**Kick-off: mobile robot training cell**

Technical colleges and company training shops want learners to program a real six-axis arm before they meet one on a production line. We will build a mobile training cell: a small six-axis arm with a suction tool moves practice blocks about a table over a cabinet on casters. Plan for 60 a year. It is a middle-priced product, so cost matters, but the arm must behave like an industrial one.

Targets:
- The arm is rated for 4 kg. Its tool face follows ISO 9409-1-31.5-4-M5, because customers own grippers for it.
- We already buy the blocks: 112 x 100 x 70 mm at 130 g, and 85 x 75 x 58 mm at 80 g. Provide six places for the large ones and two for the small, all reachable with the tool pointing straight down.
- The cell rolls through doorways 1,000 mm wide and 2,000 mm high, and fits a lift car 1,400 mm deep. It weighs no more than 250 kg.
- The work surface lies 800 to 1,050 mm above the floor and bears a 300 N lean.
- Supply is single-phase 230 V, 1.5 kW, and air at 0.5 MPa. Rooms are dry.
- Learners see the arm from all sides. Nobody can touch it while it runs automatically.
- An instructor can free a trapped person from outside, without opening the electrics.
- A college technician can change a motor or belt and restore the axis zero with hand tools.

We are a general fabrication and machine shop. At this volume we cannot pay for permanent moulds or dies, and two fitters assemble each cell.

The designer's answer:

**Reach against the doorway**

The block places and the doorway pull in opposite directions, so I start there. With the tool pointing down, the wrist centre stands 198 mm above a block: 101 mm from wrist to flange and 97 mm of tool. A large block on its pallet tops out at 920 + 24 + 70 = 1,014 mm, so the wrist works at 1,212 mm. I put the shoulder axis at 1,192 mm, almost level with it.

An arm in the middle of the table looks natural but loses. Folded to its elbow limit, the wrist comes no nearer than about 246 mm to the shoulder axis. With 350 mm from the centre to the front guard rail, a 100 mm deep block would stand about 54 mm from the rail. I put the arm toward the left rear and fan the places out in front and to the right. The farthest place is then 621 mm away and the nearest 258 mm. Links of 374 and 325 mm reach 699 mm, against 621 mm needed. At the nearest place the elbow has about 2° left.

The cabinet becomes 1,080 x 740 mm and the table 1,148 x 795 mm.

**Keeping the arm off the table**

Bolting the arm to the table saves a pedestal. But a table rib, 40 x 30 x 2 tube between brackets 954 mm apart, bends about six times as much under the same load as a 40 x 40 x 2 beam across the cabinet's 660 mm: (954/660)³ times twice the flexibility. So the arm stands on a welded drum, 345 mm across and 4 mm thick, on a square of such beams under the shelf. The table clears the arm by 3 mm. The drum also gives the first axis's hanging motor its room. The price is that a lean moves the pallets relative to the arm; their nests have 0.5 mm of play and a 2 mm lead-in for that.

The frame is sawn S235 tube, welded and powder coated. Shelf, floor, panels and table are laser-cut or punched sheet, folded where an edge needs stiffness. None of this needs a dedicated tool.

**A guard that fits through the door**

A light curtain keeps the view open. But at a hand speed of 2 m/s and even 0.3 s to stop, it must stand 600 mm off the danger, and the cell no longer passes a doorway. I use 5 mm polycarbonate in slotted aluminium profile, with a full-width front door. A 2,000 N guard lock holds the door until the arm stands still. The roof is off-white; the walls and door are clear.

**Torque, axis by axis**

Ordinary planetary gearheads with 5 arcmin of play would lose 0.9 mm at 621 mm on the first axis alone, nearly all of the 1 mm that a block can move from side to side in its nest. I choose strain-wave units, whose crossed-roller bearings also serve as the joints' main bearings. Each servo motor has a brake.

For the shoulder I take the arm stretched level, with 4 kg at the cup's lip, 0.897 m out: 35 N m. The links add 10 kg at 0.15 m, 3 kg at 0.40 m, 3 kg at 0.60 m and 2 kg at 0.75 m, all estimates to be weighed: 59 N m. Together that is 94 N m.

- J2: 94 N m needed, 106 rated, 217 peak. A 400 W motor sits on the axis.
- J3: payload 20.5 and links 15, so 35 N m needed, 44 rated.
- J4 and J5: 4 kg at 198 mm plus the wrist, about 9 N m needed, against 14 and 11.8 rated.
- J6: 4 kg held 100 mm off its axis needs 3.9 N m, 5.5 rated.
- J1 carries no weight on a level floor. The stretched arm's inertia is about 6.1 kg m², so 178 N m of peak torque accelerates it at 29 rad/s² and reaches 400°/s in about 0.24 s.

J2's peak pulls each of two foot screws with 217/(2 x 0.094) = 1.2 kN, small beside an M8's preload of roughly 15 kN.

The J3 motor could sit on its own axis. But motor and reducer are 97 + 38 = 135 mm long, and the elbow barrel is only 117 mm wide. I put the motor in the upper arm's head and drive the elbow by belt. Belts also let J1, J4 and J5 keep hollow centres. J6 takes its drive through J5 by a cross shaft and mitre gears, so its motor must turn whenever J5 does.

**Links without moulds**

The upper arm milled from solid starts as a block of about 18 kg, and its closed hollow still cannot be reached. Sand-cast A356 needs only a pattern and core boxes. It asks for cast walls of 5 mm or more, 1.5° of draft and openings through which the cores leave; the joint bores and the forearm's motor windows serve as those openings. Flat elbow plates are milled from 6061, hubs are turned. The arm's covers are printed in PA12, since moulds would never pay at 60 sets.

**Six leads and a hose**

J1's lead stays under the turret. J2's and J3's rise through the hollow first axis and lie half a turn round the J2 motor inside the left shoulder cover, which takes up the swing. The J2 and J3 reducers have no hollow, so the last three leads and the vacuum hose bypass them in an outside conduit of 25 mm, which ends at the elbow. J4's lead stops there; the rest pass through the hollow J4. The hose goes on through J5 and J6 to a rotary fitting in the tool flange. Acetal tubes protect the lines in J1, J4 and J5, and a steel sleeve protects the hose in J6.

A cup of 26 mm with a 23 mm lip opening gives 415 mm² x 0.06 MPa = 25 N, against a block's 1.3 N.

In the cabinet are the controller, safety relays, PLC, air set and a battery for the brake release. Buttons sit on the right panel with a key selector that picks one brake and a hold-to-run button that releases it, both outside the guard. A 120 mm fan draws air through a filter on the left.

**Building and mending**

The frame is welded and coated first, then come casters, pedestal and table. The arm is built aside, lowered through the table as one unit and bolted from below. Controls, doors, panels and guard follow. This lets one fitter build arms while the other builds carts.

The J1 motor is reached through a cover in the cabinet's ceiling, J4 through a hatch, and J3, J5 and J6 under side covers. J2 is the hard one, because a screw also holds its motor's shaft in the reducer. The arm must be propped before the J2, J3 or J5 motor comes off. Each axis has a pair of reamed 3 mm holes across its seam, for a pin or fork that restores its zero.

**Check against the brief**

- 4 kg: met in holding torque on every axis, with 12 N m to spare at J2 on the estimated link masses. J1, J4 and J6 have no second bearing, so the controller must limit acceleration to their tilting moments; to be tested. The single cup itself lifts only 0.8 kg.
- Tool face: met, with four M5 holes on a 31.5 mm circle, a 20 mm recess and a 5 mm pin hole. Pressed in, the flange's dowel would stand 5 mm proud and keep off any gripper without the matching hole. So it is a sliding fit that pulls out by hand.
- Eight places: met in reach, with 2° left at the nearest. When the arm points straight forward, as at the front small-block place, the rear wall is only 240 mm behind the first axis. A conduit that bowed out to 242 mm would rub there, so its lower bend starts close to the turret: it bows out to 223 mm and clears the wall by 17 mm. Whether that leaves enough length for J2's swing is to be tested.
- Doorway and lift: met. The cell is 840 mm deep over the handles, 1,148 long and 1,800 high. With casters swung outward it takes about 910 by 1,250.
- 250 kg: planned at 195 kg; adding up the groups gives about 220. To be weighed.
- Work surface: met at 920 mm.
- 300 N lean: 29 MPa at the middle of the front rib (300 x 954/4 over 2,485 mm³), against 235 MPa at yield: met there. Farther in, to be tested: the middle rib has no brackets and hangs on the sheet. If it gives way, it needs posts and brackets of its own.
- Supply: motor ratings add up to 1,200 W and the 24 V supply to 120 W, before losses. That leaves 180 W for losses. The draw is to be measured; if it passes 1,500 W, the controller must limit how many axes pull hard at once. Air at 0.5 MPa: met, as the air set works from 0.4 to 0.6 MPa.
- View: met, through three clear walls and a clear door.
- No touching: met in the guard's openings. The notches round the corner brackets, four in the roof and two in the rear wall, would leave holes of about 30 mm. A 5 mm polycarbonate plate is cemented over each once the brackets are tight, and leaves a slit of about 5 mm. The widest gap, about 8 mm above the door, needs 20 mm of distance by ISO 13857; the arm's safe zones end 50 mm inside the guard. The arm can also outreach the guard, so the controller's safe zones must hold it inside; a stopping test is due.
- Freeing a person: missed. The door lock and the brakes both need 24 V to open, and a power cut takes the supply away. So a battery of 1.2 Ah feeds the brake release: the six brakes together draw at most 2 A, and ten minutes of that take 0.33 Ah. The lock has a manual release, turned from outside by a 4 mm hex key through a hole in the door; the key is to hang on the ring of the brake selector's key, but isn't in the model yet. What is also missing is a prop. The arm sinks when J2 or J3 is released, so a second person must hold it. For one instructor to be enough, a prop on the table must take the arm's weight before the button is pressed; where it can stand, and whether one hand can lift the arm while the other holds the button, is to be tried.
- Service: to be tried with a technician. The pin and fork for the zeros have their holes, but are still to be drawn. The J1, J4 and J5 belts loop round leads or the hose, which must be drawn out before a new belt goes on.
- Cost and assembly hours: not costed. Both must be added up before release, and a target price agreed, as the brief names none.

J1 has a urethane stop, and J3 a buffer at its folded end. The other axes have neither and rely on the controller.

**Not ready for a trapped hand**

The model that follows still lacks the prop and the hex key that I ask for above under freeing a person. The prop must be worked out and tried, and the key added, before release, because someone could be hurt.

design.py (build123d, millimetres) builds the pieces and their assembly, and ends with product, the parts list, where each made piece names the folder of its shop programs. Its other words: bodies: what moves as one, the first standing still; joins: how the copies of a body hold; joints: a tree, each at 0 in the pose drawn; stops: copies that meet at the end of a range; loops: pins that close a linkage; couples: gears, screws, belts and cables; cables: drawn only; order: each copy with the way it comes from, and how far; show: about six seconds of the product at work; carries: the load of its use; yearly: how many are made in a year; spec: the ratings, loads, sizes and flows of such a product; drives: what moves each axis; tools: tool points with their payload. Part 1 of 5:

FILE: design.py
"""Mobile training cell: a six-axis arm with a suction tool, in a guard, on a cabinet with casters."""

import math
from bisect import bisect
from contextlib import contextmanager
from functools import cache
from itertools import accumulate
from typing import NamedTuple

from build123d import *


X, Y, Z = Vector(1, 0, 0), Vector(0, 1, 0), Vector(0, 0, 1)
CUT, KEEP = Mode.SUBTRACT, Mode.INTERSECT
PITCH = {3: 0.5, 4: 0.7, 5: 0.8, 6: 1, 8: 1.25, 10: 1.5, 12: 1.75, 25: 1.5, 9.728: 0.907}
CORE = {3: 2.5, 4: 3.3, 5: 4.2, 6: 5, 8: 6.8, 10: 8.5, 12: 10.2, 25: 23.5, 9.728: 8.8}
CLEAR = {3: 3.4, 4: 4.5, 5: 5.5, 6: 6.6, 8: 9, 10: 11}
G_EIGHTH = 9.728
LEAD_IN, DRILL_POINT, DRAFT = 0.5, 140, 1.5
PLAY, HUB_PLAY = 0.04, 0.1  # on the diameter: pilots, and the shoulder's hubs in their milled bores
NIP, SMALL_NIP, BOND, SMALL_BOND, FLOAT = 0.02, 0.01, 0.05, 0.03, 0.5  # bearings: inner rings are pressed, outer rings bonded, with room to find their place
RIVET_NUT = {4: (6, 9), 5: (7, 11)}  # thread: hole, length; thin sheet and tube take them


def ring(count, circle, first=0):
    """Points evenly spaced on a bolt circle."""
    return polar(circle / 2, *(first + 360 * k / count for k in range(count)))


def polar(radius, *angles):
    return [(radius * math.cos(math.radians(a)), radius * math.sin(math.radians(a))) for a in angles]


def corners(u, v):
    return [(u, v), (-u, v), (-u, -v), (u, -v)]


def shifted(points, du, dv):
    return [(u + du, v + dv) for u, v in points]


# ---------------------------------------------------------------- sizes: cart
TUBE, TUBE_WALL, TUBE_R = 40, 2, 3
WIDTH, FRONT, BACK = 1080, -400, 340
CASTER_H, FOOT_T, FLOOR_Z, SHELF_Z, TABLE_Z, HEIGHT = 148, 12, 200, 755, 920, 1800
SIDE = WIDTH / 2
POST_X, FRAME_Z = SIDE - TUBE / 2, CASTER_H + FOOT_T
SPAN_X, SPAN_Y, SPAN_Z = WIDTH - 2 * TUBE, BACK - FRONT - 2 * TUBE, SHELF_Z - TUBE - FLOOR_Z
MID_Y, MID_Z = (FRONT + BACK) / 2, FLOOR_Z + SPAN_Z / 2
BAY_POST_Z = 740
SHELF_T, FLOOR_T, PANEL_T, PANEL_GAP = 3, 2, 1.5, 1.5
FLOOR_BEAMS = (-220, 220)
TAB, TAB_T, TAB_HOLE, WIDE_HOLE = 48, 5, 17, 6.6  # the wide hole takes up the welded frame's error round an M5
VENT_HOLE, VENT_PITCH, VENT_COUNT, VENT_AT = (15, 8), (26, 14), (20, 17), (-15, -108)
FILTER = (524, 246, 8)
INFILL_SET_BACK = 26
DOOR_W, DOOR_H, DOOR_D, DOOR_GAP, DOOR_SWING = 494.5, 509, 20, 3, 105
PIVOT_IN, PIVOT_D, PIVOT_H, DOOR_PLAY = 10, 8, 6, 0.5
STAY_ON_DOOR, STAY_PIN, STAY_W, STAY_T = 100, (200, 20), 16, 3  # from a door's pivot: along the door, and inward
DOOR_EARTH, STRAP_EARTH = 25, (440, -320)  # the door's stud, from its pivot, and the floor's
HANDLE_SPAN, HANDLE_D, HANDLE_OUT, HANDLE_X, HANDLE_Z = 155, 20, 36, 40, 447
GROMMET_D, GROMMET_HOLE, GROMMET_AT = 52, 44, (420, 283)
CATCH_SCREWS, CATCH_D, STRIKE_X = (-28, 28), 14, 23
WHEEL_D, WHEEL_W, RIM_D, TRAIL = 125, 32, 88, 34
CASTERS = [(-POST_X, FRONT + TUBE / 2, 8), (POST_X, FRONT + TUBE / 2, 172), (-POST_X, BACK - TUBE / 2, -35), (POST_X, BACK - TUBE / 2, 180)]
TABLE_X, TABLE_Y, TABLE_EDGE, TABLE_T = (-543, 605), (-412, 383), 35, 2
RIB_H, RIB_X, RIB_Y = 30, (-539, 601), (FRONT + TUBE / 2, -45, BACK + TUBE / 2)
RIB_Z = TABLE_Z - TABLE_T - RIB_H
BRACKET_LEG, BRACKET_W, BRACKET_T, BRACKET_HOLE = 36, 30, 3, 23

# ---------------------------------------------------------------- sizes: guard
PROFILE, SLOT, SLOT_LIP, SLOT_FLOOR = 40, 8.2, 4, 7.75  # slot 8 profile, two faces closed
GUARD_X, GUARD_Y, CAP_T = (-POST_X, 540), (RIB_Y[0], RIB_Y[2]), 3
GUARD_SPAN_X, GUARD_SPAN_Y = GUARD_X[1] - GUARD_X[0] - PROFILE, GUARD_Y[1] - GUARD_Y[0] - PROFILE
GUARD_MID = (sum(GUARD_X) / 2, sum(GUARD_Y) / 2)
RAIL_Z = HEIGHT - PROFILE / 2
GUSSET, GUSSET_W, GUSSET_T, GUSSET_HOLE = 38, 28, 4, 24
PANE_T, PANE_BITE, PANE_NOTCH, GASKET_L, GASKET_SHORT_OF = 5, 9.25, 54, 780, 50
NOTCH_FILLER = (2, 43, 60)  # from the guard's inner corner: gap to the profiles, start of the slant beside the gusset, far edge
GASKET_W, GROOVE_W, GROOVE_LEAD = SLOT - 0.2, PANE_T + 0.6, (1.5, 0.6)  # the sheet varies by 0.25, and has 1.5 at each edge to grow
SILL_T, SILL_H, SILL_W, SILL_FOOT = 1.5, 13, 9, 33
SILL_SCREW_IN, SILL_SCREWS = 27, {"Side": (-250, 0, 250), "Rear": (-390, -130, 130, 390)}
PANE_H = HEIGHT - PROFILE - TABLE_Z - SILL_T + PANE_BITE
GATE_X, GATE_Z, GATE_GAP, GATE_SWING, GATE_HANDLE_Z = (-521, 558), (925, 1757), 6, 105, 1298
HINGE_AT, HINGE_Z, HINGE_L, HINGE_SCREWS, HINGE_REACH = (-528, -407), (1060, 1620), 50, (-17, 17), 16
LEAF_T, STRAP_W = 4, 26
STILE, STILE_X, STILE_SCREWS, GATE_FRAME_Z = (10, 18), 511, (945, 1110, 1490, 1698), (GATE_Z[0], 1718)
GATE_RIB, GATE_RIB_X = (10, 40), (-488, 505)  # clear ribs behind the door's other three edges
LOCK, LOCK_FRONT, LOCK_SCREWS, STRIKE, STRIKE_SCREWS = (20, 37, 120), 13, (-45, 45), (7, 52), (-20, 20)
LOCK_RELEASE = 33  # above the lock's middle; a hex key reaches it through the door and the stile
TONGUE, BOLT_D, BOLT_Y, BOLT_Z, BOLT_LIFT = (40, 3), 5, 32, (-5, 15), 7.5
STAY_BLOCK, STAY_BLOCK_SCREWS = (30, 12, 36), (-9, 9)

# ---------------------------------------------------------------- sizes: work
BLUE, YELLOW, BLOCK_WALL = (112, 100, 70), (85, 75, 58), 2.4
PALLET, PALLET_DECK, PALLET_CHANNEL, NEST_T, PALLET_SCREWS = (92, 82, 24), 4, 20, 10, ((-28, -24), (28, 24))
NEST, NEST_PLAY, NEST_LEAD = (72, 62, 4), 0.5, 2  # four pads stand in the block's hollow, and its ribs drop between them
BLUE_AT = [(8, -95), (50, -209), (285, 6), (405, 6), (308, -130), (428, -140)]
YELLOW_AT = [(-179, -140), (-153, -257)]

# ---------------------------------------------------------------- sizes: arm, axes
ARM_AT, HEADING, BASE_Z, J2_Z = (-137, 118), -67, 880, 1192
HEAD_Z, CHEEK_L, CHEEK_TILT, FORE_L, FLANGE_S = 228, 150, 16, 325, 101
LEAN, DROP = 10, 14
RANGES = {"J1": (-160, 160), "J2": (-121, 119), "J3": (-92, 52), "J4": (-160, 160), "J5": (-196, 44), "J6": (-360, 360)}

# pedestal: the drum is centred under the J1 motor, in front of the arm's axis
DRUM_D, DRUM_T, DRUM_AHEAD, PLATE_T, FOOT_D, FOOT_BORE = 345, 4, 60, 15, 400, 280
DRUM_AT = shifted(polar(DRUM_AHEAD, HEADING), *ARM_AT)[0]
SEAT_DEPTH, TIE_DOWNS = 1, [(u, v) for u in (0, 150) for v in (-125, 125)]  # the arm's seat is milled after welding, held by these holes
DRUM_H = BASE_Z + SEAT_DEPTH - SHELF_Z - 2 * PLATE_T
DRUM_WINDOW, BEAM_APART, BOLT_APART = (-76, 92, 40), 155, 40  # a square of beams lies under the pedestal's bolts
FOOT_BOLTS = corners(BEAM_APART, BOLT_APART) + corners(BOLT_APART, BEAM_APART)
EAR_NOTCH = (22, 110)  # lets a driver in and the J1 motor out
UNDER_W, UNDER_T, UNDER_SCREWS = 264, 1.5, corners(110, 110)

# base and connector box
BASE_D, BASE_H, COLLAR_D, COLLAR_Z = 196, 139.5, 204, (34, 52)
DECK_Z, BASE_BORE, CUP_BORE = (85, 97), 184, 182
LUG_D, BASE_BOLT_R = 24, 82
BASE_BOLTS, BASE_DOWELS = polar(BASE_BOLT_R, 55, 125, 235, 305), polar(BASE_BOLT_R + 2, 90, 270)
J1_APART, J1_PLATE_Z, BOSS_D, STOP_R, STOP_D = 54, 65, 18, 74, 30
BOX_X, BOX_W, BOX_Z, NECK_X, NECK_W, NECK_Z, BOX_WALL, LID_T = (-170, -124), 120, (44, 98), -138, 84, 125, 2.5, 2
BOX_SCREWS_Z, HARNESS_Z, HARNESS_HOLE, BOX_FLOOR, LID_SCREWS = (90, 114), 68, 25, 6, corners(55, 22)
# Heavy-duty connector, size 10B: flange, screws, cut-out, length of housing and hood, and their heights
SOCKET_X, SOCKET_FLANGE, SOCKET_SCREWS, SOCKET_CUT, SOCKET_L, SOCKET_H, HOOD_H = -147, (43, 93, 4), corners(16, 41.5), (35, 60), 73, 29, 52
HOOD_GLANDS, GLAND_OUT, SOCKET_WELL, UNION_AT, UNION = (-2, -24), 55, 14, (-114, 22), (9, 8)
SPARE_PORT, SPARE_HOLE = (-119, 58), 5

# turret, about J2. Rows: height, depth behind, depth in front, half width, fullness
TURRET = ((-171, 98, 98, 98, 2), (-160, 98, 98, 99, 2.05), (-125, 92, 86, 105, 2.7), (-85, 82, 65, 110, 3.8),
          (-55, 79, 63, 112, 4.6), (-25, 79, 75, 113, 5.3), (0, 79, 79, 113, 5.5))
FORK = ((-110, 59, -123), (0, 56, -120), (50, 57.3, -122), (110, 59, -152))  # x, half width, floor
TURRET_Z, FORK_R, EAR_Y, LEDGE_Z, COVER_WALL, SEAM = TURRET[0][0], 28, 70, -150, 3, 0.4
EAR_BORE, WELL_D, HUB_D, HUB_T, HUB_SCREWS = 109, 80, 132, 10, ring(8, 121, 22.5)
J1_HUB_D, J1_HUB_SCREWS, CAP_Z, CAP_SCREW = 112, ring(8, 98, 22.5), (-129, -109), (52, -124)
GLAND_Z, GLAND_X, TUNNEL_Z = -145, -95, -138
COVER_ON_HUB, COVER_ON_EAR = polar(50, 75, 180, 345), [(-46, -90), (36, -118)]
LEFT_COVER_ON_HUB = polar(60.5, 0, 90, 180)  # outside the sweep of the J2 and J3 leads

# upper arm, about J2; rows as for the turret
BEAM = ((20, 72, 72, 48, 6), (55, 75, 58, 47, 6), (80, 74, 46, 46, 6), (110, 72, 41, 45, 6), (140, 67, 42, 45, 6), (180, 59, 48, 48, 6), (HEAD_Z, 50, 50, 52, 6))
BARREL_D, BARREL_Y, HEAD_D, HEAD_Y, CAST_WALL = 158, 54, 110, 59.5, 6
J2_SEAT_Y, WEB_Y, WEB_BORE, J2_BEARING, ADAPTER_D, ADAPTER_T = -20, (-24, -10), 84, (90, 115, 13), 82, 12
HEAD_BORE, HEAD_RING, HEAD_CIRCLE, DOWEL_ANGLE = 80, 17, 95, 60
HEAD_SCREWS, HEAD_DOWELS = ring(6, HEAD_CIRCLE, 30), ring(2, HEAD_CIRCLE, DOWEL_ANGLE)
ADAPTER_SCREWS = ring(4, 72)

# elbow cheeks, about the head's centre
CHEEK_R, WAIST_R, CHEEK_T, CHEEK_Y, CHEEK_EDGE = (56, 75), 260, 12, 102, 20
CHEEK_OUT = HEAD_Y + CHEEK_T
CHEEK_SCREWS = [(-18, 205), (-57, 160), (45, 187), (38, 94), (-48, 62), (38, 44), (24, -41)]
J3_BEARING = (60, 78, 10)
DOWEL_SLOT = (7, 6.02)  # one dowel locates a plate; the other clocks it, in a slot that points at the first

# elbow, about J3, x along the forearm
ELBOW_D, ELBOW_Y, FORE_D, NOSE_X, MOUNT_T, FITTING_ANGLE = 150, 58.5, 114, 82, 8, 130
NOSE_BORE, NOSE_FLOOR, NOTCH, MOUNT_PILOT, MOUNT_SCREWS = 94, 45, (42, 50.5, 6.5), 3, ring(6, 104)
J4_APART, SPACER_L, J4_SLOTS, SPIGOT_BORE = 29.4, 16, ((2, 30.5), (2, -30.5)), 44
HATCH_ANGLE, HATCH_FLAT, HATCH_PAD, HATCH, HATCH_W, HATCH_SCREWS = 206, 62, 55, (60, 80, 7), 80, ((0, -47), (0, 47))  # to the J4 motor and belt
BUFFER, BUFFER_X = (14, 5), 72  # under the nose; it meets the upper arm's head just beyond J3's limit

# forearm, about J3. Rows: distance, half height twice, half width, fullness
FORE_X = NOSE_X + MOUNT_T + 1
FORE = ((FORE_X, 57, 57, 57, 2), (125, 56, 56, 56.5, 2), (165, 54, 54, 57, 2.4), (212, 56, 56, 64, 4.3),
        (250, 56, 56, 65, 5), (305, 54, 54, 65, 5), (FORE_L, 54, 54, 65, 5))
PRONG_Y, FORE_WALL, FORE_WEB_X = (39, 46), 5, 110
THROAT = ((-61, 0), (-63, 25), (-68, 41), (-76, 49), (-90, 64))  # from the wrist centre
WRIST_COVER_X, WRIST_COVER_R, WRIST_COVER_WALL = -130, 30, 2
WRIST_COVER_SCREWS = [(-75, 46), (-3, 43), (43, 0), (-3, -43), (-75, -46)]
WRIST_MOTOR, MOTOR_WINDOW, WRIST_SLOTS, THROAT_HOLE, HOSE_HOLE = (-98, 21), (-121, -76, 42.5), ((27.5, 15.5), (28.5, -28)), 38, (-122, -6)
J5_SINK, J5_BEARING, CAP_BORE, CAP_D, J5_CAP_SCREWS = 2, (25, 37, 7), 54, 70, ring(4, 62, 45)

# wrist, about its centre, s downward along J6
WRIST_D, WRIST_Y, NECK, NOSE_RING_D, NOSE_BAND = 108, 37.5, ((30, 46), (42, 39), (54, 36.3), (62, 36), (79, 36)), 80, (77, 4)
J6_SEAT_S, WRIST_WEB_Y, CARTRIDGE_D, CARTRIDGE_Y, CARTRIDGE_SCREWS = 53, -15, (36, 52), (21.5, 31, 34.5, 48.5), ring(4, 44.5, 45)
CROSS_BEARING, MITRE_TEETH, MITRE_BACK, MITRE_SCREW, SEAL = (8, 16, 5), 20, 20, 16.5, (40, 47, 4)
LOCK_S = 63
SHIM, INPUT_COLLAR, FLANGE_WEB, FITTING_L = (8.1, 14, 0.3), 11, 4, 11
FLANGE_D, FLANGE_BOLTS, FLANGE_PIN, FLANGE_RECESS = 40, ring(4, 31.5, 45), (15.75, 0), (20, 6)  # ISO 9409-1-31.5-4-M5
PIN_SEAT, PIN_SLOT, PIN_SLOT_DEPTH = 7, (6, 5.02), 6  # the spigot locates the tool; a loose dowel clocks it, in a radial slot
TOOL_STEPS, STEM_D, STEM_L, CUP_D, CUP_L = ((70, 26), (54, 40)), 34, 27, 26, 30
TOOL_L = TOOL_STEPS[1][1] + STEM_L + CUP_L
CONDUIT_D, FITTING_SEAT, CLAMP_OUT, CLAMP_TILT, BEND_TILT = 25, 34, 110, 20, 20
CLAMP_BOSS, CLAMP_SEAT, HOSE_D, SLEEVE, STEM_RING = (18, 12), HEAD_D / 2 - 2.5, 3, (3.2, 4, 70), (12, 1.5)
LOOP = ((-70, -30, 91), (72, -30, 137), (197, 45, 216), (310, 85, 218), (343, 85, 78), (240, 80, 53), (82, 0, 118))  # the conduit's corners, about J3
CLIP_AT, CLIP_APART, CLIP_W = 0.82, 36.3, 6
ARM_LEAD, WRIST_LEAD, WRIST_SLACK = 6, 5, ((-198, 6, -37), (-134, 19, -34))
ARM_LANES, WRIST_LANE, LANE_SHIFT = ((8.5, 0), (3.2, 6), (-3.2, 6)), 2.7, 3  # the places of J1 to J3 in the bundle, and of the square of J4 to J6 and the hose
TUNNEL_D, BUSH_L, BUSH_GRIP = 16, 6, 0.2  # slit rubber bushes hold the leads on either side of J1

# Mastering: each axis has a reamed hole on either side of its seam. A pin goes through both on J2, J3, J5 and J6, a two-pin fork into those of J1 and J4.
ZERO_D, ZERO_DEPTH, J1_ZERO, J2_ZERO_R, J3_ZERO_R, J4_ZERO_ANGLE, J5_ZERO_R, J6_ZERO_S = 3, 5, 6, 72, 62, 270, 43, 86


# ---------------------------------------------------------------- sizes: bought drives and their pulleys
class Reducer(NamedTuple):
    """A strain-wave unit. z = 0 is the input side of its flange; the output face is at length."""
    name: str
    ratio: int
    flange: float
    flange_t: float
    body: float
    length: float
    screw: int
    screws: list
    out: float
    out_screw: int
    out_screws: list
    boss: tuple
    shaft: float
    shaft_l: float
    hollow: float
    grams: int


class Motor(NamedTuple):
    """A servo motor. z = 0 is the face of its flange; the shaft points up."""
    watts: int
    frame: float
    length: float
    pilot: tuple
    screws: list
    shaft: float
    shaft_l: float
    brake_l: float
    encoder: tuple
    grams: int


class Pulley(NamedTuple):
    """HTD 3M. From z = 0: a boss, one flange, the teeth."""
    teeth: int
    bore: float
    width: float
    flange_t: float
    set_screw: tuple

    @property
    def outside(self):
        return round(self.teeth * 3 / math.pi - 0.76, 1)

    @property
    def middle(self):
        return 1 + self.flange_t + self.width / 2


REDUCERS = {
    "J1": Reducer("size 25, hollow shaft", 80, 107, 10, 86, 46, 5, ring(8, 96, 22.5), 72, 6, ring(8, 60, 22.5), (60, 3), 35, 26, 27, 1600),
    "J2": Reducer("size 25", 120, 107, 10, 86, 46, 5, ring(8, 96, 22.5), 63, 8, ring(8, 42, 22.5), (60, 3), 26, 3, 0, 1500),
    "J3": Reducer("size 20, input shaft", 100, 93, 8, 72, 38, 5, ring(6, 82, 30), 52, 6, ring(8, 32, 22.5), (0, 0), 14, 14, 0, 980),
    "Wrist": Reducer("size 14, hollow shaft", 80, 73, 4, 56, 28, 3, ring(6, 65), 44, 4, ring(6, 27), (0, 0), 20, 9, 14, 480),
    "J6": Reducer("size 11, hollow shaft on an input nose", 50, 64, 5, 46, 28, 4, ring(4, 57, 45), 38, 3, polar(15, 90, 180, 270), (24, 30), 8, 42, 5, 340),
}
MOTORS = {
    400: Motor(400, 60, 114, (50, 3), ring(4, 70, 45), 14, 22, 30, (50, 22), 1500),
    200: Motor(200, 60, 97, (50, 3), ring(4, 70, 45), 14, 22, 30, (50, 22), 1100),
    100: Motor(100, 40, 101, (30, 2), ring(2, 46, 45), 8, 14, 28, (32, 18), 620),
    50: Motor(50, 40, 87, (30, 2), ring(2, 46, 45), 8, 14, 28, (32, 18), 510),
}
PULLEYS = {54: Pulley(54, 35, 11, 1.5, (4, 6)), 48: Pulley(48, 14, 11, 1.5, (4, 12)), 32: Pulley(32, 20, 6.5, 1, (3, 4)),
           24: Pulley(24, 8, 6.5, 1, (3, 4)), 20: Pulley(20, 8, 6.5, 1, (3, 4))}
R1, R2, R3, R5, R6 = REDUCERS.values()
FLAT, OUT_PILOT, MOTOR_FLANGE, GROOVE_D, GROOVE_DEPTH, BELT_T = 0.5, 2, 7, 2, 1.3, 1.3
BIG_PLATE, BIG_PLATE_T, BIG_SLOTS, SMALL_PLATE_T = 62, 4, ((0, 46), (0, -46)), 4
J2_OUT_Y = J2_SEAT_Y - R2.length
J3_OUT_Y = R3.length - R3.flange_t - CHEEK_OUT
J4_X = NOSE_X - MOUNT_PILOT - R5.flange_t
J5_Y = J5_SINK - PRONG_Y[1] - R5.flange_t

# ---------------------------------------------------------------- sizes: controls
CONTROLLER, CONTROLLER_AT, CONTROLLER_SCREWS = (360, 300, 160), (-230, -130), corners(190, 120)
BATTERY, BATTERY_AT, BATTERY_SCREWS = (110, 80, 110), (370, -100), ((-66, 0), (66, 0))
GEAR_PLATE, GEAR_PLATE_AT, GEAR_FOOT, GEAR_T, GEAR_SCREWS = (440, 380), (250, 220), 40, 2, (-180, 0, 180)
DIN_Z, DIN_L, DIN_SCREWS = 290, 400, (-185, 185)
MODULES = {"Breaker": (-150, 36, 85, 70), "Power supply": (-105, 40, 125, 110), "Safety relay": (-60, 23, 100, 110), "Guard relay": (-28, 23, 100, 110),
           "PLC": (50, 110, 100, 75), "Terminals": (140, 50, 50, 45)}
SHIELD, SHIELD_OUT, SHIELD_SCREWS = (424, 170), 120, corners(200, 73)
AIR_SET_AT, EJECTOR_AT, AIR_SCREWS, AIR_EAR = (110, 130), (-80, 130), (-32, 32), 16
FAN, FAN_T, FAN_SCREWS, FAN_AT, GRILLE_SLOT, GRILLE_PITCH = 120, 25, corners(52.5, 52.5), (-150, 620), 7, 10
REAR_PARTS = {"Isolator": (380, 660, 22), "Mains inlet": (250, 660, 22), "Air inlet": (484, 330, 14)}
STATION_Z, STATION = 660, {"Stop button": -280, "Reset button": -210, "Mode switch": -150, "Brake selector": -70, "Brake button": -10, "Pendant socket": 250}
PENDANT, HOLDER_AT, HOLDER, HOLDER_SCREWS = (240, 170, 40), (60, 345), (160, 70, 2), ((-60, -16), (60, -16))
BOARD_AT, BOARD, BOARD_Z, BOARD_SCREWS, CELL_U, CELL_PEGS = (-150, 520), (98, 60, 1.6), 8, corners(45, 26), 29, 17
BRAKE_PLUGS, SUPPLY_PLUG, SIGNAL_PLUG, RELEASE_PLUG, CELL_PLUG = [(9 * k - 37, 24) for k in range(6)], (-36, -24), (-38, -8), (-18, -8), (8, -24)
SHELF_HOLE_AT, GATE_LEAD, PANEL_BEHIND = (-440, -175), (495, -345), 40
LEAD_HOLE, PANEL_EARTH, PLATE_EARTH, FLOOR_EARTH, LUG_L = 12, (250, 600), 220, (310, 265), 17


# ================================================================ features that many pieces share
class Hole(NamedTuple):
    """kind: drill, tap, ream, pocket (milled), or seat (bored, with a lead-in). The depth of a blind tap is that of its thread."""
    at: Vector
    along: Vector
    d: float
    depth: float
    kind: str = "drill"
    blind: bool = False

    @property
    def core(self):
        """The drill that goes first."""
        return {"tap": CORE.get(self.d), "ream": round(self.d - (0.2 if self.d > ZERO_D else 0.1), 1)}.get(self.kind, self.d)

    @property
    def drilled(self):
        """How deep the drill's full diameter goes."""
        return self.depth + self.blind * {"tap": 3 * PITCH.get(self.d, 0), "ream": 1.5}.get(self.kind, 0)


class Round(NamedTuple):
    """A turned shape: steps (diameter, from z, to z) outside and inside; every sharp edge is chamfered."""
    outside: list
    inside: list = []
    edge: float = LEAD_IN


def on_x(x, points):
    return [Vector(x, u, v) for u, v in points]


def on_y(y, points):
    return [Vector(u, y, v) for u, v in points]


def on_z(z, points):
    return [Vector(u, v, z) for u, v in points]


CENTRE = [(0, 0)]


def holes(places, along, d, depth, kind="drill", blind=False):
    return [Hole(at, along, d, depth, kind, blind) for at in places]


def zero_hole(at, along, through=0):
    """Takes the mastering pin."""
    return [Hole(at, along, ZERO_D, through or ZERO_DEPTH, "ream", not through)]


def facing(at, z, x=None):
    return Plane(at, x_dir=x, z_dir=z).location


def spun(points):
    """A solid of revolution about z from (radius, z) points."""
    return Solid.revolve(Face(Wire.make_polygon([(r, 0, z) for r, z in points])), 360, Axis.Z)


def cutter(hole):
    r, depth = hole.d / 2, hole.depth
    points = [(0, 0), (r + LEAD_IN, 0), (r, LEAD_IN), (r, depth)] if hole.kind == "seat" else [(0, 0), (r, 0), (r, depth)]
    if hole.blind:
        r = hole.core / 2
        points += [(r, depth), (r, hole.drilled)] * (hole.kind != "drill")
        depth = hole.drilled + r / math.tan(math.radians(DRILL_POINT / 2))
    return facing(hole.at, hole.along) * spun([*points, (0, depth)])


def drill(pattern):
    add([cutter(hole) for hole in pattern], mode=CUT)


def dowel_slot(at, size=DOWEL_SLOT):
    """A slot that points at the origin."""
    with BuildSketch() as slot:
        with Locations(at):
            SlotOverall(*size, rotation=math.degrees(math.atan2(at[1], at[0])) % 180)
    return slot.face()


def rod(d, start, end, axis=Z, at=(0, 0, 0)):
    return Solid.make_cylinder(d / 2, abs(end - start), Plane(Vector(at) + axis * min(start, end), z_dir=axis))


def slab(x, y, z):
    """A box between pairs of coordinates; a single number stands for a size about the middle."""
    x, y, z = (sorted(v) if isinstance(v, tuple) else (-v / 2, v / 2) for v in (x, y, z))
    return Solid.make_box(x[1] - x[0], y[1] - y[0], z[1] - z[0], Plane((x[0], y[0], z[0])))


def stepped(steps, edge, way):
    """The (radius, z) line along turned steps, with its chamfers; way is 1 outside and -1 inside."""
    points = []
    for k, (d, z0, z1) in enumerate(steps):
        r = d / 2
        for z, beside, turn in ((z0, k - 1, 1), (z1, k + 1, -1)):
            rise = way * (d - steps[beside][0]) / 2 if 0 <= beside < len(steps) else 9
            size = min(edge, rise / 2, (z1 - z0) / 3) if rise > 0 and d else 0
            points += [(r - way * size, z), (r, z + turn * size)][::turn] if size else [(r, z)]
    return points


def turned(shape):
    """Revolves a Round into the part that is being built."""
    inside = shape.inside or [(0, shape.outside[0][1], shape.outside[-1][2])]
    with BuildSketch(Plane.XZ) as half:
        Polygon(*stepped(shape.outside, shape.edge, 1), *stepped(inside, shape.edge, -1)[::-1], align=None)
    revolve(half.sketch, Axis.Z)


def half_oval(width, depth, n, draft):
    """Half a section, from +y over x = depth to -y. n = 2 is an ellipse, 6 nearly square."""
    lean = math.tan(math.radians(draft)) * abs(depth)
    turns = [k * math.pi / 400 for k in range(401)]
    rise = [math.sin(t) ** (2 / n) if 0 < k < 400 else 0 for k, t in enumerate(turns)]
    fine = [Vector(depth * r, (width - lean * r) * math.copysign(abs(math.cos(t)) ** (2 / n), math.cos(t))) for t, r in zip(turns, rise)]
    run = [0, *accumulate((b - a).length for a, b in zip(fine, fine[1:]))]
    spots = [(bisect(run, s := run[-1] * k / 16) - 1, s) for k in range(1, 16)]
    points = [fine[0], *(fine[i] + (fine[i + 1] - fine[i]) * ((s - run[i]) / (run[i + 1] - run[i])) for i, s in spots), fine[-1]]
    ways = [Vector(way * depth, -lean).normalized() * (run[-1] / 16) for way in (1, -1)]
    return Edge.make_spline(points, ways, parameters=list(range(17)), scale=False)


def blended(rows, step=14):
    """Rows at even steps, on curves through the given ones that never overshoot."""
    rates = [[(v - u) / (b[0] - a[0]) for u, v in zip(a, b)] for a, b in zip(rows, rows[1:])]
    slopes = [rates[0], *([2 * p * q / (p + q) if p * q > 0 else 0 for p, q in zip(a, b)] for a, b in zip(rates, rates[1:])), [1, 0, 0, 0, 0]]
    count, out = round((rows[-1][0] - rows[0][0]) / step), []
    for i in range(count + 1):
        s = rows[0][0] + (rows[-1][0] - rows[0][0]) * i / count
        k = min(bisect([r[0] for r in rows], s) - 1, len(rows) - 2)
        h = rows[k + 1][0] - rows[k][0]
        t = (s - rows[k][0]) / h
        out.append([(1 + 2 * t) * (1 - t) ** 2 * a + t * (1 - t) ** 2 * h * p + t * t * (3 - 2 * t) * b + t * t * (t - 1) * h * q
                    for a, b, p, q in zip(rows[k], rows[k + 1], slopes[k], slopes[k + 1])])
    return out


@cache
def skin(rows, wall=0, barrel=False, draft=0):
    """A smooth body along z, less a wall; barrel rounds its far end about y."""
    rows = [(z, back - wall, front - wall, width - wall, n) for z, back, front, width, n in blended(rows)]
    solid = Solid.make_loft([Pos(0, 0, z) * Wire([half_oval(w, f, n, draft), half_oval(w, -b, n, draft)]) for z, b, f, w, n in rows])
    if barrel:
        z, _, r, w, n = rows[-1]
        half = Face(Wire([half_oval(w, r, n, draft), Edge.make_line((0, -w), (0, w))]))
        solid = solid.fuse(Pos(0, 0, z) * Solid.revolve(half, 180, Axis((0, 0, 0), -Y)))
    return solid


def along_y(face, start, end):
    """A face drawn as (x, z), pushed along y."""
    return Solid.extrude(Plane.XZ.offset(-start) * face, Y * (end - start))


def oblong(u, v, radius):
    """A face with round corners between pairs of coordinates."""
    with BuildSketch() as outline:
        with Locations((sum(u) / 2, sum(v) / 2)):
            RectangleRounded(u[1] - u[0], v[1] - v[0], radius)
    return outline.face()


def flange(edge, length, height, t, turn):
    """A flange folded up on a radius of t, its outside at edge from the origin, turned about z."""
    root = edge - 2 * t
    with BuildSketch() as section:
        with BuildLine():
            RadiusArc((root, 0), (edge, 2 * t), -2 * t)
            Polyline((edge, 2 * t), (edge, height), (edge - t, height), (edge - t, 2 * t))
            RadiusArc((edge - t, 2 * t), (root, t), t)
            Line((root, t), (root, 0))
        make_face()
    return Rot(0, 0, turn) * along_y(section.face(), -length / 2, length / 2)


def pan(length, width, height, t):
    """A sheet on z = 0 with its four edges folded up."""
    add(slab(length - 4 * t, width - 4 * t, (0, t)))
    add([flange(a / 2, b - 4 * t, height, t, turn) for a, b, turn in ((length, width, 0), (width, length, 90), (length, width, 180), (width, length, 270))])


def angle_plate(length, width, foot, t):
    """A sheet on z = 0 from x = 0 to -length, with a foot folded up at x = 0."""
    add(slab((-length, -2 * t), width, (0, t)))
    add(flange(0, width, foot, t, 0))


def box_tube(length, high=TUBE):
    with BuildSketch() as section:
        RectangleRounded(TUBE, high, TUBE_R)
        RectangleRounded(TUBE - 2 * TUBE_WALL, high - 2 * TUBE_WALL, TUBE_R - TUBE_WALL, mode=CUT)
    extrude(section.sketch, length)


# ================================================================ cart
def make_tube(length):
    with BuildPart() as tube:
        box_tube(length)
    return tube.part


def make_front_post():
    return make_tube(RIB_Z - FRAME_Z)


def make_rear_post():
    return make_tube(SHELF_Z - FRAME_Z)


def make_bay_post():
    return make_tube(RIB_Z - BAY_POST_Z)


def make_rear_rail():
    return make_tube(SPAN_X)


def make_cross_rail():
    return make_tube(SPAN_Y)


def beam_holes(length, middle):
    """Two pedestal bolts bear inside its upper wall; their heads go in through the lower one."""
    bolts = [(0, length / 2 + middle + k * BOLT_APART) for k in (-1, 1)]
    return holes(on_y(-TUBE / 2, bolts), Y, CLEAR[10], TUBE_WALL) + holes(on_y(TUBE / 2, bolts), -Y, 18, TUBE_WALL)


TIE_L = 2 * BEAM_APART - TUBE
BEAM_HOLES, TIE_HOLES = beam_holes(SPAN_Y, DRUM_AT[1] - MID_Y), beam_holes(TIE_L, 0)


def make_pedestal_beam():
    with BuildPart() as beam:
        box_tube(SPAN_Y)
        drill(BEAM_HOLES)
    return beam.part


def make_pedestal_tie():
    with BuildPart() as tie:
        box_tube(TIE_L)
        drill(TIE_HOLES)
    return tie.part


PIVOT_X, PIVOT_Y, CATCH_Y = DOOR_GAP / 2 + DOOR_W - PIVOT_IN, FRONT + DOOR_D / 2, FRONT + DOOR_D + CATCH_D / 2
DOOR_NUTS, DOOR_ENDS = [(-PIVOT_X, PIVOT_Y), (PIVOT_X, PIVOT_Y), *((x, CATCH_Y) for x in CATCH_SCREWS)], ((FLOOR_Z, Z), (FLOOR_Z + SPAN_Z, -Z))
STAY_NUTS = [(side * (PIVOT_X - STAY_PIN[0]), PIVOT_Y + STAY_PIN[1]) for side in (-1, 1)]
FRONT_RAIL_HOLES = holes(on_y(TUBE / 2, [(y - RIB_Y[0], SPAN_X / 2 + x) for x, y in DOOR_NUTS + STAY_NUTS]), -Y, RIVET_NUT[5][0], TUBE_WALL)


def make_front_rail():
    with BuildPart() as rail:
        box_tube(SPAN_X)
        drill(FRONT_RAIL_HOLES)
    return rail.part


FOOT_HOLES = holes(on_z(FOOT_T, CENTRE), -Z, 12, FOOT_T, "tap")


def make_post_foot():
    with BuildPart() as foot:
        with BuildSketch():
            RectangleRounded(TUBE, TUBE, TUBE_R)
        extrude(amount=FOOT_T)
        drill(FOOT_HOLES)
    return foot.part


TAB_HOLES = holes(on_z(TAB_T, [(TAB_HOLE, TAB_HOLE)]), -Z, 5, TAB_T, "tap")


def make_panel_tab():
    with BuildPart() as tab:
        with BuildSketch():
            Polygon((0, 0), (TAB, 0), (TAB, 6), (6, TAB), (0, TAB), align=None)
        extrude(amount=TAB_T)
        drill(TAB_HOLES)
    return tab.part


def make_shelf():
    with BuildPart() as shelf:
        with BuildSketch():
            with Locations((0, MID_Y)):
                Rectangle(SPAN_X, SPAN_Y)
            with Locations(DRUM_AT):
                Circle(FOOT_BORE / 2, mode=CUT)
                with Locations(FOOT_BOLTS):
                    Circle(CLEAR[10] / 2, mode=CUT)
                with Locations(UNDER_SCREWS):
                    Circle(CLEAR[5] / 2, mode=CUT)
            with Locations(SHELF_HOLE_AT):
                Circle(GROMMET_HOLE / 2, mode=CUT)
        extrude(amount=SHELF_T)
    return shelf.part


FLOOR_SCREWS = [*shifted(CONTROLLER_SCREWS, *CONTROLLER_AT), *((GEAR_PLATE_AT[0] + x, GEAR_PLATE_AT[1] - GEAR_FOOT / 2) for x in GEAR_SCREWS), *shifted(BATTERY_SCREWS, *BATTERY_AT)]


def make_floor():
    with BuildPart() as floor:
        with BuildSketch():
            with Locations((0, MID_Y)):
                Rectangle(SPAN_X, SPAN_Y)
            with Locations(FLOOR_SCREWS):
                Circle(RIVET_NUT[5][0] / 2, mode=CUT)
            with Locations(FLOOR_EARTH, STRAP_EARTH, (-STRAP_EARTH[0], STRAP_EARTH[1])):
                Circle(5 / 2, mode=CUT)
        extrude(amount=FLOOR_T)
    return floor.part


def panel_screws(span):
    return corners(span / 2 - TAB_HOLE, SPAN_Z / 2 - TAB_HOLE)


def panel_face(span):
    with BuildSketch() as face:
        Rectangle(span - 2 * PANEL_GAP, SPAN_Z - 2 * PANEL_GAP)
        with Locations(panel_screws(span)):
            Circle(WIDE_HOLE / 2, mode=CUT)
    return face.face()


def make_vent_panel():
    blank = panel_face(SPAN_Y)
    vents = [Pos(*VENT_AT) * at * Wire.make_rect(*VENT_HOLE) for at in GridLocations(*VENT_PITCH, *VENT_COUNT)]
    with BuildPart() as panel:
        extrude(Face(blank.outer_wire(), [*blank.inner_wires(), *vents]), PANEL_T, dir=Z)
    return panel.part


def on_right(y, z):
    return y - MID_Y, z - MID_Z


def make_right_panel():
    """The operator's station."""
    with BuildPart() as panel:
        with BuildSketch():
            add(panel_face(SPAN_Y))
            with Locations([on_right(y, STATION_Z) for y in STATION.values()]):
                Circle(22.3 / 2, mode=CUT)
            with Locations(shifted(HOLDER_SCREWS, *on_right(*HOLDER_AT))):
                Circle(RIVET_NUT[5][0] / 2, mode=CUT)
            with Locations(shifted(BOARD_SCREWS, *on_right(*BOARD_AT))):
                Circle(4.2 / 2, mode=CUT)
        extrude(amount=PANEL_T)
    return panel.part


FAN_ON_PANEL = (-FAN_AT[0], FAN_AT[1] - MID_Z)


def make_rear_panel():
    with BuildPart() as panel:
        with BuildSketch():
            add(panel_face(SPAN_X))
            for x, z, d in REAR_PARTS.values():
                with Locations((-x, z - MID_Z)):
                    Circle((d + 0.3) / 2, mode=CUT)
            with Locations((-PANEL_EARTH[0], PANEL_EARTH[1] - MID_Z)):  # earth stud
                Circle(5 / 2, mode=CUT)
            with Locations(shifted(FAN_SCREWS, *FAN_ON_PANEL)):
                Circle(CLEAR[4] / 2, mode=CUT)
            for v in range(-5 * GRILLE_PITCH, 6 * GRILLE_PITCH, GRILLE_PITCH):  # the fan's outlet and finger guard
                with Locations(shifted([(0, v)], *FAN_ON_PANEL)):
                    SlotOverall(round(2 * math.sqrt((FAN / 2 - 2) ** 2 - v * v)), GRILLE_SLOT, mode=CUT)
        extrude(amount=PANEL_T)
    return panel.part


def make_bay_infill():
    with BuildPart() as infill:
        with BuildSketch():
            Rectangle(SPAN_Y + TUBE, RIB_Z - SHELF_Z, align=Align.MIN)
        extrude(amount=PANEL_T)
    return infill.part


def make_table_bracket():
    with BuildPart() as bracket:
        angle_plate(BRACKET_LEG, BRACKET_W, BRACKET_LEG, BRACKET_T)
        drill(holes(on_z(0, [(-BRACKET_HOLE, 0)]), Z, WIDE_HOLE, BRACKET_T))
    return bracket.part


DOOR_X = (DOOR_GAP + DOOR_W) / 2


def make_door(side):
    """Face down, flanges up; side is 1 for the right door."""
    with BuildPart() as door:
        pan(DOOR_W, DOOR_H, DOOR_D, PANEL_T)
        drill(holes(on_z(0, [(side * (DOOR_X - HANDLE_X), HANDLE_Z - MID_Z + k * HANDLE_SPAN / 2) for k in (-1, 1)]), Z, CLEAR[6], PANEL_T))
        drill(holes(on_y(-DOOR_H / 2, [(side * (DOOR_X - PIVOT_X), DOOR_D / 2)]), Y, PIVOT_D, DOOR_H))
        drill(holes(on_y(-DOOR_H / 2, [(side * (DOOR_X - PIVOT_X + u), DOOR_D / 2) for u in (STAY_ON_DOOR, DOOR_EARTH)]), Y, 5, PANEL_T))  # studs for stay and earth strap
        if side > 0:
            drill(holes(on_z(0, [(DOOR_X - GROMMET_AT[0], GROMMET_AT[1] - MID_Z)]), Z, GROMMET_HOLE, PANEL_T))
    return door.part


def make_left_door():
    return make_door(-1)


def make_right_door():
    return make_door(1)


COLLAR_T = DOOR_GAP - DOOR_PLAY / 2
PIVOT_BUSH = Round([(14, 0, COLLAR_T), (PIVOT_D - 0.4, COLLAR_T, PIVOT_H)], [(5.2, 0, PIVOT_H)], 0.2)


def make_pivot_bush():
    with BuildPart() as bush:
        turned(PIVOT_BUSH)
    return bush.part


STAY_POST_H = PIVOT_H + DOOR_GAP + PANEL_T
STAY_SEAT = STAY_POST_H - PIVOT_H + COLLAR_T
STAY_POST = Round([(14, 0, STAY_SEAT), (PIVOT_D - 0.4, STAY_SEAT, STAY_POST_H)], [(5.2, 0, STAY_POST_H)], 0.2)
STAY_REACH = (Vector(STAY_PIN) - Vector(polar(STAY_ON_DOOR, -DOOR_SWING)[0])).length
STAY_SLOT = (STAY_ON_DOOR - 2, round(STAY_REACH - 0.2, 1))


def make_stay_post():
    with BuildPart() as post:
        turned(STAY_POST)
    return post.part


def make_door_stay():
    """Turns on the door and slides on a post of the frame; the slot's far end stops the door."""
    with BuildPart() as stay:
        with BuildSketch():
            SlotCenterPoint((STAY_SLOT[1] / 2, 0), (STAY_SLOT[1], 0), STAY_W)
            Circle(PIVOT_D / 2, mode=CUT)
            SlotCenterPoint((sum(STAY_SLOT) / 2, 0), (STAY_SLOT[1], 0), PIVOT_D, mode=CUT)
        extrude(amount=STAY_T)
    return stay.part


TABLE_SIZE, TABLE_MID = (TABLE_X[1] - TABLE_X[0], TABLE_Y[1] - TABLE_Y[0]), (sum(TABLE_X) / 2, sum(TABLE_Y) / 2)
GUARD_POSTS = [(x, y) for y in GUARD_Y for x in GUARD_X]
WALLS = [("Side", Vector(GUARD_X[0], GUARD_MID[1]), Y, GUARD_SPAN_Y), ("Side", Vector(GUARD_X[1], GUARD_MID[1]), -Y, GUARD_SPAN_Y), ("Rear", Vector(GUARD_MID[0], GUARD_Y[1]), X, GUARD_SPAN_X)]
SILL_NUTS = [tuple(mid + along * u + along.cross(Z) * SILL_SCREW_IN)[:2] for kind, mid, along, _ in WALLS for u in SILL_SCREWS[kind]]


def on_table(points):
    """The table is drawn upside down, as it lies on the brake."""
    return on_z(0, [(x - TABLE_MID[0], TABLE_MID[1] - y) for x, y in points])


TABLE_NUTS = [p for at in BLUE_AT + YELLOW_AT for p in shifted(PALLET_SCREWS, *at)] + SILL_NUTS


def make_table():
    with BuildPart() as table:
        pan(*TABLE_SIZE, TABLE_EDGE, TABLE_T)
        with BuildSketch():  # the arm, its connector and its air union stand 3 clear of the table
            with Locations(Pos(*on_table([ARM_AT])[0]) * Rot(0, 0, -HEADING)):
                Circle(COLLAR_D / 2 + 3)
                with Locations((SOCKET_X, 0)):
                    RectangleRounded(SOCKET_FLANGE[0] + 6, SOCKET_FLANGE[1] + 6, 3)
                with Locations((UNION_AT[0], 0)):
                    Rectangle(40, 2 * UNION_AT[1] + 20)
        extrude(amount=TABLE_T, mode=CUT)
        drill(holes(on_table([GATE_LEAD]), Z, LEAD_HOLE, TABLE_T))
        drill(holes(on_table(GUARD_POSTS), Z, CLEAR[8], TABLE_T) + holes(on_table(TABLE_NUTS), Z, RIVET_NUT[4][0], TABLE_T))
    return table.part


BRACKET_X = SPAN_X / 2 - BRACKET_HOLE
RIB_HOLES = [*holes(on_y(RIB_H / 2, [(0, x - RIB_X[0]) for x in GUARD_X]), -Y, CLEAR[8], TUBE_WALL),
             *holes(on_y(-RIB_H / 2, [(0, x - RIB_X[0]) for x in GUARD_X]), Y, 16, TUBE_WALL),
             *holes(on_y(-RIB_H / 2, [(0, x - RIB_X[0]) for x in (-BRACKET_X, BRACKET_X)]), Y, RIVET_NUT[5][0], TUBE_WALL)]


def make_table_rib():
    with BuildPart() as rib:
        box_tube(RIB_X[1] - RIB_X[0], RIB_H)
        drill(RIB_HOLES)
    return rib.part


PEDESTAL_FOOT_HOLES = holes(on_z(PLATE_T, FOOT_BOLTS), -Z, 10, PLATE_T, "tap") + holes(on_z(PLATE_T, UNDER_SCREWS), -Z, 5, PLATE_T, "tap")


def make_pedestal_foot():
    with BuildPart() as foot:
        with BuildSketch():
            Circle(FOOT_D / 2)
            Circle(FOOT_BORE / 2, mode=CUT)
        extrude(amount=PLATE_T)
        drill(PEDESTAL_FOOT_HOLES)
    return foot.part


def make_pedestal_cover():
    """Shuts the way from the cabinet to the J1 belt."""
    with BuildPart() as cover:
        with BuildSketch():
            RectangleRounded(UNDER_W, UNDER_W, 10)
            with Locations(UNDER_SCREWS):
                Circle(CLEAR[5] / 2, mode=CUT)
        extrude(amount=UNDER_T)
    return cover.part


def make_pedestal_drum():
    with BuildPart() as drum:
        with BuildSketch():
            Circle(DRUM_D / 2)
            Circle(DRUM_D / 2 - DRUM_T, mode=CUT)
        extrude(amount=DRUM_H)
    return drum.part


PEDESTAL_TOP_HOLES = holes(on_z(PLATE_T, BASE_BOLTS), -Z, CLEAR[8], PLATE_T) + holes(on_z(PLATE_T, BASE_DOWELS[:1]), -Z, 6, PLATE_T, "ream")
TIE_DOWN_HOLES = holes(on_z(PLATE_T, TIE_DOWNS), -Z, CLEAR[8], PLATE_T)
PEDESTAL_SEAT = holes(on_z(PLATE_T, CENTRE), -Z, BASE_D + 1, SEAT_DEPTH, "pocket")


def make_pedestal_top():
    """About the arm's axis."""
    with BuildPart() as top:
        with BuildSketch():
            with Locations((DRUM_AHEAD, 0)):
                Circle(DRUM_D / 2)
            add(oblong(DRUM_WINDOW[:2], (-DRUM_WINDOW[2], DRUM_WINDOW[2]), 8), mode=CUT)
            with Locations((J1_APART, 0)):
                RectangleRounded(*EAR_NOTCH, 5, mode=CUT)
        extrude(amount=PLATE_T)
        drill(PEDESTAL_TOP_HOLES + TIE_DOWN_HOLES + PEDESTAL_SEAT)
        extrude(dowel_slot(BASE_DOWELS[1]), PLATE_T, mode=CUT)
    return top.part


GEAR_NUTS = [*((x, DIN_Z) for x in DIN_SCREWS), *((x + dx, z + AIR_EAR) for x, z in (AIR_SET_AT, EJECTOR_AT) for dx in AIR_SCREWS), *shifted(SHIELD_SCREWS, 0, DIN_Z)]


def make_gear_plate():
    with BuildPart() as plate:
        angle_plate(GEAR_PLATE[1], GEAR_PLATE[0], GEAR_FOOT, GEAR_T)
        drill(holes(on_x(0, [(y, GEAR_FOOT / 2) for y in GEAR_SCREWS]), -X, CLEAR[5], GEAR_T))
        drill(holes(on_z(0, [(-z, x) for x, z in GEAR_NUTS]), Z, RIVET_NUT[4][0], GEAR_T) + holes(on_z(0, [(-PLATE_EARTH, 0)]), Z, 5, GEAR_T))
    return plate.part


SHIELD_HOLES = holes(on_z(PANE_T, SHIELD_SCREWS), -Z, CLEAR[5], PANE_T)


def make_gear_shield():
    """Covers the terminal screws of the mains gear and the safety relays, which are finger-safe besides; it comes off with a tool only."""
    with BuildPart() as shield:
        with BuildSketch():
            RectangleRounded(*SHIELD, 6)
        extrude(amount=PANE_T)
        drill(SHIELD_HOLES)
    return shield.part

# ================================================================ guard
def profile_section():
    """Slots on +x and +y, closed faces on -x and -y."""
    half = PROFILE / 2
    with BuildSketch() as section:
        RectangleRounded(PROFILE, PROFILE, TUBE_R)
        Circle(CORE[8] / 2, mode=CUT)
        with Locations(corners(15, 15)):
            RectangleRounded(6.4, 6.4, 1, mode=CUT)
        for turn, roof in ((0, half - SLOT_LIP), (90, half - SLOT_LIP), (180, half - 1.8), (270, half - 1.8)):
            with Locations(Rot(0, 0, turn)):
                Polygon((SLOT_FLOOR, -5), (13, -10), (roof, -10), (roof, 10), (13, 10), (SLOT_FLOOR, 5), align=None, mode=CUT)
                if turn < 180:
                    with Locations((half - SLOT_LIP / 2, 0)):
                        Rectangle(SLOT_LIP + 1, SLOT, mode=CUT)
    return section.face()


def make_profile(length, pattern=()):
    with BuildPart() as profile:
        extrude(profile_section(), length, dir=Z)
        if pattern:
            drill(pattern)
    return profile.part


GUARD_POST_HOLES = holes(on_z(0, CENTRE), Z, 8, 22, "tap")


def make_guard_post():
    return make_profile(HEIGHT - CAP_T - TABLE_Z, GUARD_POST_HOLES)


def make_long_guard_rail():
    return make_profile(GUARD_SPAN_X)


def make_short_guard_rail():
    return make_profile(GUARD_SPAN_Y)


def make_pane(width, height, notched=()):
    with BuildPart() as pane:
        with BuildSketch():
            Rectangle(width, height)
            for u, v in notched:  # room for the gussets
                add(oblong(*((c - PANE_NOTCH, c + PANE_NOTCH) for c in (u * width / 2, v * height / 2)), 5), mode=CUT)
        extrude(amount=PANE_T)
    return pane.part


def make_side_pane():
    return make_pane(GUARD_SPAN_Y + 2 * PANE_BITE, PANE_H)


def make_rear_pane():
    return make_pane(GUARD_SPAN_X + 2 * PANE_BITE, PANE_H, [(-1, 1), (1, 1)])


def make_roof():
    return make_pane(GUARD_SPAN_X + 2 * PANE_BITE, GUARD_SPAN_Y + 2 * PANE_BITE, corners(1, 1))


def make_corner_filler():
    """Covers what a gusset leaves open of its pane's notch; the origin is the guard's inner corner."""
    gap, slant, far = NOTCH_FILLER
    with BuildPart() as filler:
        with BuildSketch():
            Polygon((slant, gap), (far, gap), (far, far), (gap, far), (gap, slant), align=None)
        extrude(amount=PANE_T / 2, both=True)
    return filler.part


GATE_STAY_AT, GATE_STAY_Z = Vector(HINGE_AT[0] + STAY_ON_DOOR, GUARD_Y[0]), HEIGHT - PROFILE - STAY_POST_H - COLLAR_T
STILE_Z = [*STILE_SCREWS, *(GATE_HANDLE_Z + dz for dz in (*STRIKE_SCREWS, LOCK_RELEASE))]
GATE_SCREWS = [*((HINGE_AT[0] + HINGE_REACH, z + dz) for z in HINGE_Z for dz in HINGE_SCREWS),
               *((GATE_STAY_AT.X + dx, GATE_STAY_Z - STAY_BLOCK[1] / 2) for dx in STAY_BLOCK_SCREWS)]
GATE_HANDLE_SCREWS = [(GUARD_X[1], GATE_HANDLE_Z + k * HANDLE_SPAN / 2) for k in (-1, 1)]
GATE_HOLES = [*holes(on_z(PANE_T, GATE_SCREWS), -Z, CLEAR[5], PANE_T),
              *holes(on_z(PANE_T, GATE_HANDLE_SCREWS + [(STILE_X, z) for z in STILE_Z]), -Z, CLEAR[6], PANE_T)]  # wide at the stile, as the sheet grows more than it


def make_guard_door():
    with BuildPart() as door:
        extrude(oblong(GATE_X, GATE_Z, 4), PANE_T)
        drill(GATE_HOLES)
    return door.part


STILE_L = GATE_FRAME_Z[1] - GATE_FRAME_Z[0]
STILE_HOLES = [*holes(on_y(-STILE[1] / 2, [(0, z - GATE_FRAME_Z[0]) for z in STILE_SCREWS]), Y, 5, 12, "tap", True),
               *holes(on_y(-STILE[1] / 2, [(0, z - GATE_FRAME_Z[0]) for z in STILE_Z[len(STILE_SCREWS):]]), Y, CLEAR[5], STILE[1])]
STAY_BLOCK_HOLES = [*holes(on_z(0, [(x, 0) for x in STAY_BLOCK_SCREWS]), Z, 5, 8, "tap", True),
                    *holes(on_y(-STAY_BLOCK[1] / 2, [(0, PROFILE / 2 + GATE_GAP)]), Y, 5, STAY_BLOCK[1], "tap")]


def make_bar(section, length, pattern=()):
    with BuildPart() as bar:
        with BuildSketch():
            Rectangle(*section)
        extrude(amount=length)
        if pattern:
            drill(pattern)
    return bar.part


def make_latch_stile():
    """Stands on edge behind the door's free edge, and carries the lock's tongue."""
    return make_bar(STILE, STILE_L, STILE_HOLES)


def make_long_door_rib():
    return make_bar(GATE_RIB, GATE_RIB_X[1] - GATE_RIB_X[0])


def make_short_door_rib():
    return make_bar(GATE_RIB, STILE_L - 2 * GATE_RIB[0])


def make_stay_block():
    return make_bar(STAY_BLOCK[:2], STAY_BLOCK[2], STAY_BLOCK_HOLES)


def channel_section(height, width=GASKET_W, foot=0):
    """A U that takes a pane, with a lead-in; its back is on x = 0, and a foot may run out along y."""
    deep, wide = GROOVE_LEAD
    side = [(SILL_T, GROOVE_W / 2), (height - deep, GROOVE_W / 2), (height, GROOVE_W / 2 + wide)]
    with BuildSketch() as section:
        Rectangle(height, width, align=(Align.MIN, Align.CENTER))
        if foot:
            Rectangle(SILL_T, foot, align=Align.MIN)
        Polygon(*side[::-1], *((u, -v) for u, v in side), align=None, mode=CUT)
    return section.face()


def make_channel(height, length):
    with BuildPart() as strip:
        extrude(channel_section(height), length, dir=Z)
    return strip.part


GASKET_H = PROFILE / 2 - SLOT_FLOOR


def make_post_gasket():
    return make_channel(GASKET_H, GASKET_L)


def make_long_gasket():
    return make_channel(GASKET_H, GUARD_SPAN_X - 2 * GASKET_SHORT_OF)


def make_short_gasket():
    return make_channel(GASKET_H, GUARD_SPAN_Y - 2 * GASKET_SHORT_OF)


SILL_L = {"Side": GUARD_SPAN_Y - 1, "Rear": GUARD_SPAN_X + PROFILE - 2 * SILL_FOOT - 2}


def sill_holes(kind):
    return holes(on_x(SILL_T, [(SILL_SCREW_IN, SILL_L[kind] / 2 + u) for u in SILL_SCREWS[kind]]), -X, CLEAR[4], SILL_T)


def make_sill(kind):
    with BuildPart() as sill:
        extrude(channel_section(SILL_H, SILL_W, SILL_FOOT), SILL_L[kind], dir=Z)
        drill(sill_holes(kind))
    return sill.part


def make_side_sill():
    return make_sill("Side")


def make_rear_sill():
    return make_sill("Rear")


# ================================================================ work
def make_block(size):
    with BuildPart() as block:
        Box(*size, align=(Align.CENTER, Align.CENTER, Align.MIN))
        fillet(block.edges().filter_by(Axis.Z), 2.5)
        chamfer(block.edges().group_by(Axis.Z)[-1], 1)
        add(slab(size[0] - 2 * BLOCK_WALL, size[1] - 2 * BLOCK_WALL, (0, size[2] - BLOCK_WALL)), mode=CUT)
        add([slab(size[0] - 2, BLOCK_WALL, (0, size[2] - 2)), slab(BLOCK_WALL, size[1] - 2, (0, size[2] - 2))])  # ribs
    return block.part


def make_blue_block():
    return make_block(BLUE)


def make_yellow_block():
    return make_block(YELLOW)


NEST_GROOVE = BLOCK_WALL + 2 * NEST_PLAY


def sunk_screws(height):
    top = height + NEST[2]
    return holes(on_z(top, PALLET_SCREWS), -Z, CLEAR[4], top) + holes(on_z(top, PALLET_SCREWS), -Z, 8, top - 5, "pocket")


def nest(height):
    """One pad on the deck, parted in four by two grooves with a lead-in."""
    half, top = NEST_GROOVE / 2, height + NEST[2]
    with BuildSketch(Plane.XY.offset(height)) as pad:
        RectangleRounded(*NEST[:2], 3)
    extrude(pad.sketch, NEST[2])
    side = [(half, height), (half, top - NEST_LEAD), (half + NEST_LEAD, top)]
    groove = along_y(Face(Wire.make_polygon(side + [(-u, v) for u, v in side[::-1]])), -NEST[0], NEST[0])
    add([groove, Rot(0, 0, 90) * groove], mode=CUT)


def make_pallet():
    with BuildPart() as pallet:
        with BuildSketch():
            RectangleRounded(*PALLET[:2], 3)
        extrude(amount=PALLET[2])
        with BuildSketch():
            Rectangle(PALLET[0], PALLET_CHANNEL)
            Rectangle(PALLET_CHANNEL, PALLET[1])
        extrude(amount=PALLET[2] - PALLET_DECK, mode=CUT)
        nest(PALLET[2])
        drill(sunk_screws(PALLET[2]))
    return pallet.part


def make_nest_plate():
    with BuildPart() as plate:
        with BuildSketch():
            RectangleRounded(*YELLOW[:2], 3)
        extrude(amount=NEST_T)
        nest(NEST_T)
        drill(sunk_screws(NEST_T))
    return plate.part


# ================================================================ arm: base and turret
TAPER = math.tan(math.radians(DRAFT))
BASE = Round([(BASE_D, 0, COLLAR_Z[0]), (COLLAR_D, *COLLAR_Z), (BASE_D, COLLAR_Z[1], BASE_H)], [(R1.boss[0] + PLAY, 0, DECK_Z[1]), (CUP_BORE, DECK_Z[1], BASE_H)], 0.8)
J1_BOSSES = shifted(BIG_SLOTS, J1_APART, 0)
